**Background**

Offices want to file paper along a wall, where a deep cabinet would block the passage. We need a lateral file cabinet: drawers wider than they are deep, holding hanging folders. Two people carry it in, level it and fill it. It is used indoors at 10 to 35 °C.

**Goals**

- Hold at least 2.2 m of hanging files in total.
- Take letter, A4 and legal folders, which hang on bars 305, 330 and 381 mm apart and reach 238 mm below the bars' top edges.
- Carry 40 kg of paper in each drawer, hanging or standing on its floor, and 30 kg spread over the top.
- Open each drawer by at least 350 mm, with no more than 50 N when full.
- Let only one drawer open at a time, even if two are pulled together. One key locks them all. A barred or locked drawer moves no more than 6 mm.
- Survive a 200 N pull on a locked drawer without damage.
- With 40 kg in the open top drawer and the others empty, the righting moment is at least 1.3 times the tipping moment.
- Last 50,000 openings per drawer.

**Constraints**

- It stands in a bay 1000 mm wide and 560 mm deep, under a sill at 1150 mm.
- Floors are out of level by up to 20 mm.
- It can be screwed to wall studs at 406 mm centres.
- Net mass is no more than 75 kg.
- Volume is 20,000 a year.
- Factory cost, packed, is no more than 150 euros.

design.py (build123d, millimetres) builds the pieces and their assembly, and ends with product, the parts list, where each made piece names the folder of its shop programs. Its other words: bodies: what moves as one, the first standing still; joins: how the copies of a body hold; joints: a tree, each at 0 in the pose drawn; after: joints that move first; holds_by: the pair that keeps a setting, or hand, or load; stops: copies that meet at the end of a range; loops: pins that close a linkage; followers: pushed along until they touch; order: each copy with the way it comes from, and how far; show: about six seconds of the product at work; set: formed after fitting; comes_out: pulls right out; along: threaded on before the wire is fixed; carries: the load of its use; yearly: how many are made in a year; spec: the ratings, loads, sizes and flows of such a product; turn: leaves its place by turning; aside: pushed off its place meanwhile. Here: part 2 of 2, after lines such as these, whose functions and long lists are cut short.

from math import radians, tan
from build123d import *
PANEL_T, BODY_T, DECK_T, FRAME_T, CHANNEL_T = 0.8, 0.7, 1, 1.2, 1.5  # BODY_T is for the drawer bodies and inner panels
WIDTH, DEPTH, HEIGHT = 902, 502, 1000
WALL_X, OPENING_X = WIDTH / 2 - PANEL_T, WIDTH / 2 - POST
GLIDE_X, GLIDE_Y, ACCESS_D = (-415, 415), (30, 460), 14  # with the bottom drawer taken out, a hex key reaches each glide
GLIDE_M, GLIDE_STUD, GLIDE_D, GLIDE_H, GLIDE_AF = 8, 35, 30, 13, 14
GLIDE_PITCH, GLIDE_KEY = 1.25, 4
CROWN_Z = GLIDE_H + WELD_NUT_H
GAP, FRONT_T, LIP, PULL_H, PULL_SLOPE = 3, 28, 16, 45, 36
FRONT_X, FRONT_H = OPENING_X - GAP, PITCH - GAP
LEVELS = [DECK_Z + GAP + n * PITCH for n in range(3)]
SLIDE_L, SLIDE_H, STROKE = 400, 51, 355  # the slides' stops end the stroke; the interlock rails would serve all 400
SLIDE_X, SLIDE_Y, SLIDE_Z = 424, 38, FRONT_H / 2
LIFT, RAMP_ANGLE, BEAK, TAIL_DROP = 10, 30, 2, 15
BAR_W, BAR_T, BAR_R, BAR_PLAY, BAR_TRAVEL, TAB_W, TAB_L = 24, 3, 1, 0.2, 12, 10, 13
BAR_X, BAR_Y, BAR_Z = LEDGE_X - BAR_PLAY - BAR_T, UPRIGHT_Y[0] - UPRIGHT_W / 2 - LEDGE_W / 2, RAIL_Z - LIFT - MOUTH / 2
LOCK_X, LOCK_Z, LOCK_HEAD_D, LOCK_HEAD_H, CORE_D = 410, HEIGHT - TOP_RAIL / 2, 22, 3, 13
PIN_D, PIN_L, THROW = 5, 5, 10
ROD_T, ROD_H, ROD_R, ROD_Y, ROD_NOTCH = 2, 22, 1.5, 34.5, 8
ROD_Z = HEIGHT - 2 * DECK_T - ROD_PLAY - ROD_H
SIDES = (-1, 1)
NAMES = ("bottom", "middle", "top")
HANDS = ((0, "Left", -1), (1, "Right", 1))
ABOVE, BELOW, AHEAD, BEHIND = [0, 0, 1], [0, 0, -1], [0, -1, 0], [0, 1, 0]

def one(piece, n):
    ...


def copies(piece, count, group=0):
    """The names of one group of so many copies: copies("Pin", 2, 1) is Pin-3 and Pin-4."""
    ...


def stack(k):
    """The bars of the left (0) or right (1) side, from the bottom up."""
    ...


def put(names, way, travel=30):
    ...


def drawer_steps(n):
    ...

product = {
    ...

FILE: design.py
    "joints": [
        # both middle members carry a drawer and run out with it at half its speed; here it rides on the right one
        *[{"name": f"{name} {hand} slide", "type": "slide", "on": "case", "moves": f"{name} {hand} slide",
           "at": [s * SLIDE_X, SLIDE_Y, z + SLIDE_Z], "axis": AHEAD, "range": [0, STROKE / 2], "after": {f"{name} drawer": STROKE / 2}}
          for name, z in zip(NAMES, LEVELS) for s, hand in zip(SIDES, ("left", "right"))],
        # the stops of a drawer, and the detent that holds it shut, are inside its slides
        *[{"name": f"{name} drawer", "type": "slide", "on": f"{name} right slide", "moves": f"{name} drawer",
           "at": [0, SLIDE_Y, z + SLIDE_Z], "axis": AHEAD, "range": [0, STROKE / 2]} for name, z in zip(NAMES, LEVELS)],
        # a glide that is screwed out stays on the floor and raises its corner, by 27 mm at most; here the case stands still
        *[{"name": f"glide {2 * j + i + 1}", "type": "screw", "on": "case", "moves": f"glide {2 * j + i + 1}", "at": [x, y, CROWN_Z], "axis": BELOW,
           "pitch": GLIDE_PITCH, "range": [0, 360 * (GLIDE_STUD + 1) / GLIDE_PITCH], "comes_out": True}
          for j, y in enumerate(GLIDE_Y) for i, x in enumerate(GLIDE_X)],
        {"name": "key", "type": "hinge", "on": "case", "moves": "plug", "at": [LOCK_X, 0, LOCK_Z], "axis": BEHIND, "range": [0, 180],
         "holds_by": ["Lock plug-1", "Lock barrel-1"]},  # by the lock's wafers
        {"name": "rod", "type": "slide", "on": "case", "moves": "rod", "at": [0, ROD_Y, ROD_Z], "axis": [1, 0, 0], "range": [0, THROW]},
        *[{"name": f"{name} {hand.lower()} bar", "type": "slide", "on": "case", "moves": f"{name} {hand.lower()} bar",
           "at": [s * BAR_X, BAR_Y, z + SLIDE_Z], "axis": ABOVE, "range": [0, BAR_TRAVEL]} for _, hand, s in HANDS for name, z in zip(NAMES, LEVELS)],
    ],
    "loops": [{"between": ["rod", "plug"], "type": "slot", "at": [LOCK_X - THROW / 2, ROD_Y, LOCK_Z], "axis": BEHIND, "along": ABOVE}],
    "stops": [{"joint": f"{name} {hand.lower()} bar", "at": at, "between": [stack(k)[n], one("Guide screw", 6 * k + 2 * n)]}
              for k, hand, _ in HANDS for n, name in enumerate(NAMES) for at in (0, BAR_TRAVEL)],
    # a bar is lifted by its own drawer's rail, or by the bar below it
    "followers": [{"joint": f"{name} {hand.lower()} bar", "between": [stack(k)[n], one(f"{hand} rail", n), *stack(k)[:n][-1:]], "toward": -1}
                  for k, hand, _ in HANDS for n, name in enumerate(NAMES)],
    "order": [
        {"put": ["Base-1"]},
        *[step for k in range(2) for step in (
            {"group": f"channel {k + 1}", "steps": [{"put": [one("Base channel", k)]}, put(copies("Weld nut", 2, k), BELOW)]},
            {"put": [f"@channel {k + 1}"], "path": [[0, SIDES[k] * -20, 0], [0, 0, -60]]})],
        *[step for k, hand, s in HANDS for step in (
            {"group": f"{hand} wall", "steps": [{"put": [f"{hand} side-1"]}, put(copies("Upright", 2, k), [-s, 0, 0], 40)]},
            put([f"@{hand} wall"], [s, 0, 0], 60))],
        put(["Back-1"], ABOVE, HEIGHT),
        {"group": "lid", "steps": [{"put": ["Top-1"]}, put(copies("Top stiffener", 2), BELOW)]},
        put(["@lid"], ABOVE, 60),
        # after coating
        *[put([*copies("Guide nut", 6, k), *[nut for n in range(k, 6, 2) for nut in copies("Slide nut", 2, n)]], [-s, 0, 0]) for k, _, s in HANDS],
        *[put([one("Glide stud", n), one("Glide foot", n)], BELOW, 60) for n in range(4)],
        {"put": ["Counterweight-1"], "path": [[0, -30, 0], [0, 0, 30], [0, -DEPTH, 0]]},
        put(copies("Weight screw", 2), BEHIND),
        put(["Lock barrel-1", "Lock plug-1"], AHEAD, 60),
        {"put": ["Lock retainer-1"], "path": [[-40, 0, 0], [0, 30, 0], [0, 0, -100]]},
        {"put": ["Lock rod-1"], "turn": {"at": [-WALL_X, ROD_Y, LOCK_Z], "axis": BEHIND, "angle": 20}, "path": [[30, 0, -40], [0, -DEPTH, 0]]},
        *[{"put": [one("Rod clip", k)], "path": [[0, 0, -30], [-60 * s, 0, 0], [0, -DEPTH, 0]]} for k, _, s in HANDS],
        put(copies("Clip rivet", 2), BELOW),
        *[step for k, _, s in HANDS for n, bar in enumerate(stack(k)) for step in (
            {"put": [bar], "path": [[-30 * s, 0, 0], [0, 0, -10], [-60 * s, 0, 0]]}, put(copies("Guide screw", 2, 3 * k + n), [-s, 0, 0]))],
        *[step for n in range(6) for step in (
            put([one(f"Slide {part}", n) for part in ("outer member", "bumper", "middle member")], [-SIDES[n % 2], 0, 0]),
            put(copies("Case screw", 2, n), [-SIDES[n % 2], 0, 0]))],
        # the rails' tails lift the bars as a drawer is pushed in, and no hand is needed; here they are up all the way
        *[step for n, name in enumerate(NAMES) for step in (
            {"group": f"{name} drawer", "steps": drawer_steps(n)},
            {**put([f"@{name} drawer"], AHEAD, DEPTH), "aside": {bar: [0, 0, LIFT] for k, _, _ in HANDS for bar in stack(k)[n:]}})],
    ],
    "show": [
        *[{"move": {f"{name} {part}": out / 2 for part in ("left slide", "right slide", "drawer")}, "seconds": 1.3}
          for name in ("top", "bottom") for out in (STROKE, 0)],
        {"move": {"key": 180}, "seconds": 0.8},
    ],
    "carries": [{"on": copies("Hanging bar", 2, n), "newtons": 400} for n in range(3)],
    "spec": {"size": [WIDTH, DEPTH, HEIGHT], "grams": 72000,
             "loads": [{"on": "Top-1", "newtons": 300}, {"on": "Drawer pan-1", "newtons": 400},
                       {"on": "Drawer front-3", "newtons": 200, "way": AHEAD, "at": [0, DECK_T, LEVELS[2] + FRONT_H - LIP / 2]}]},
}
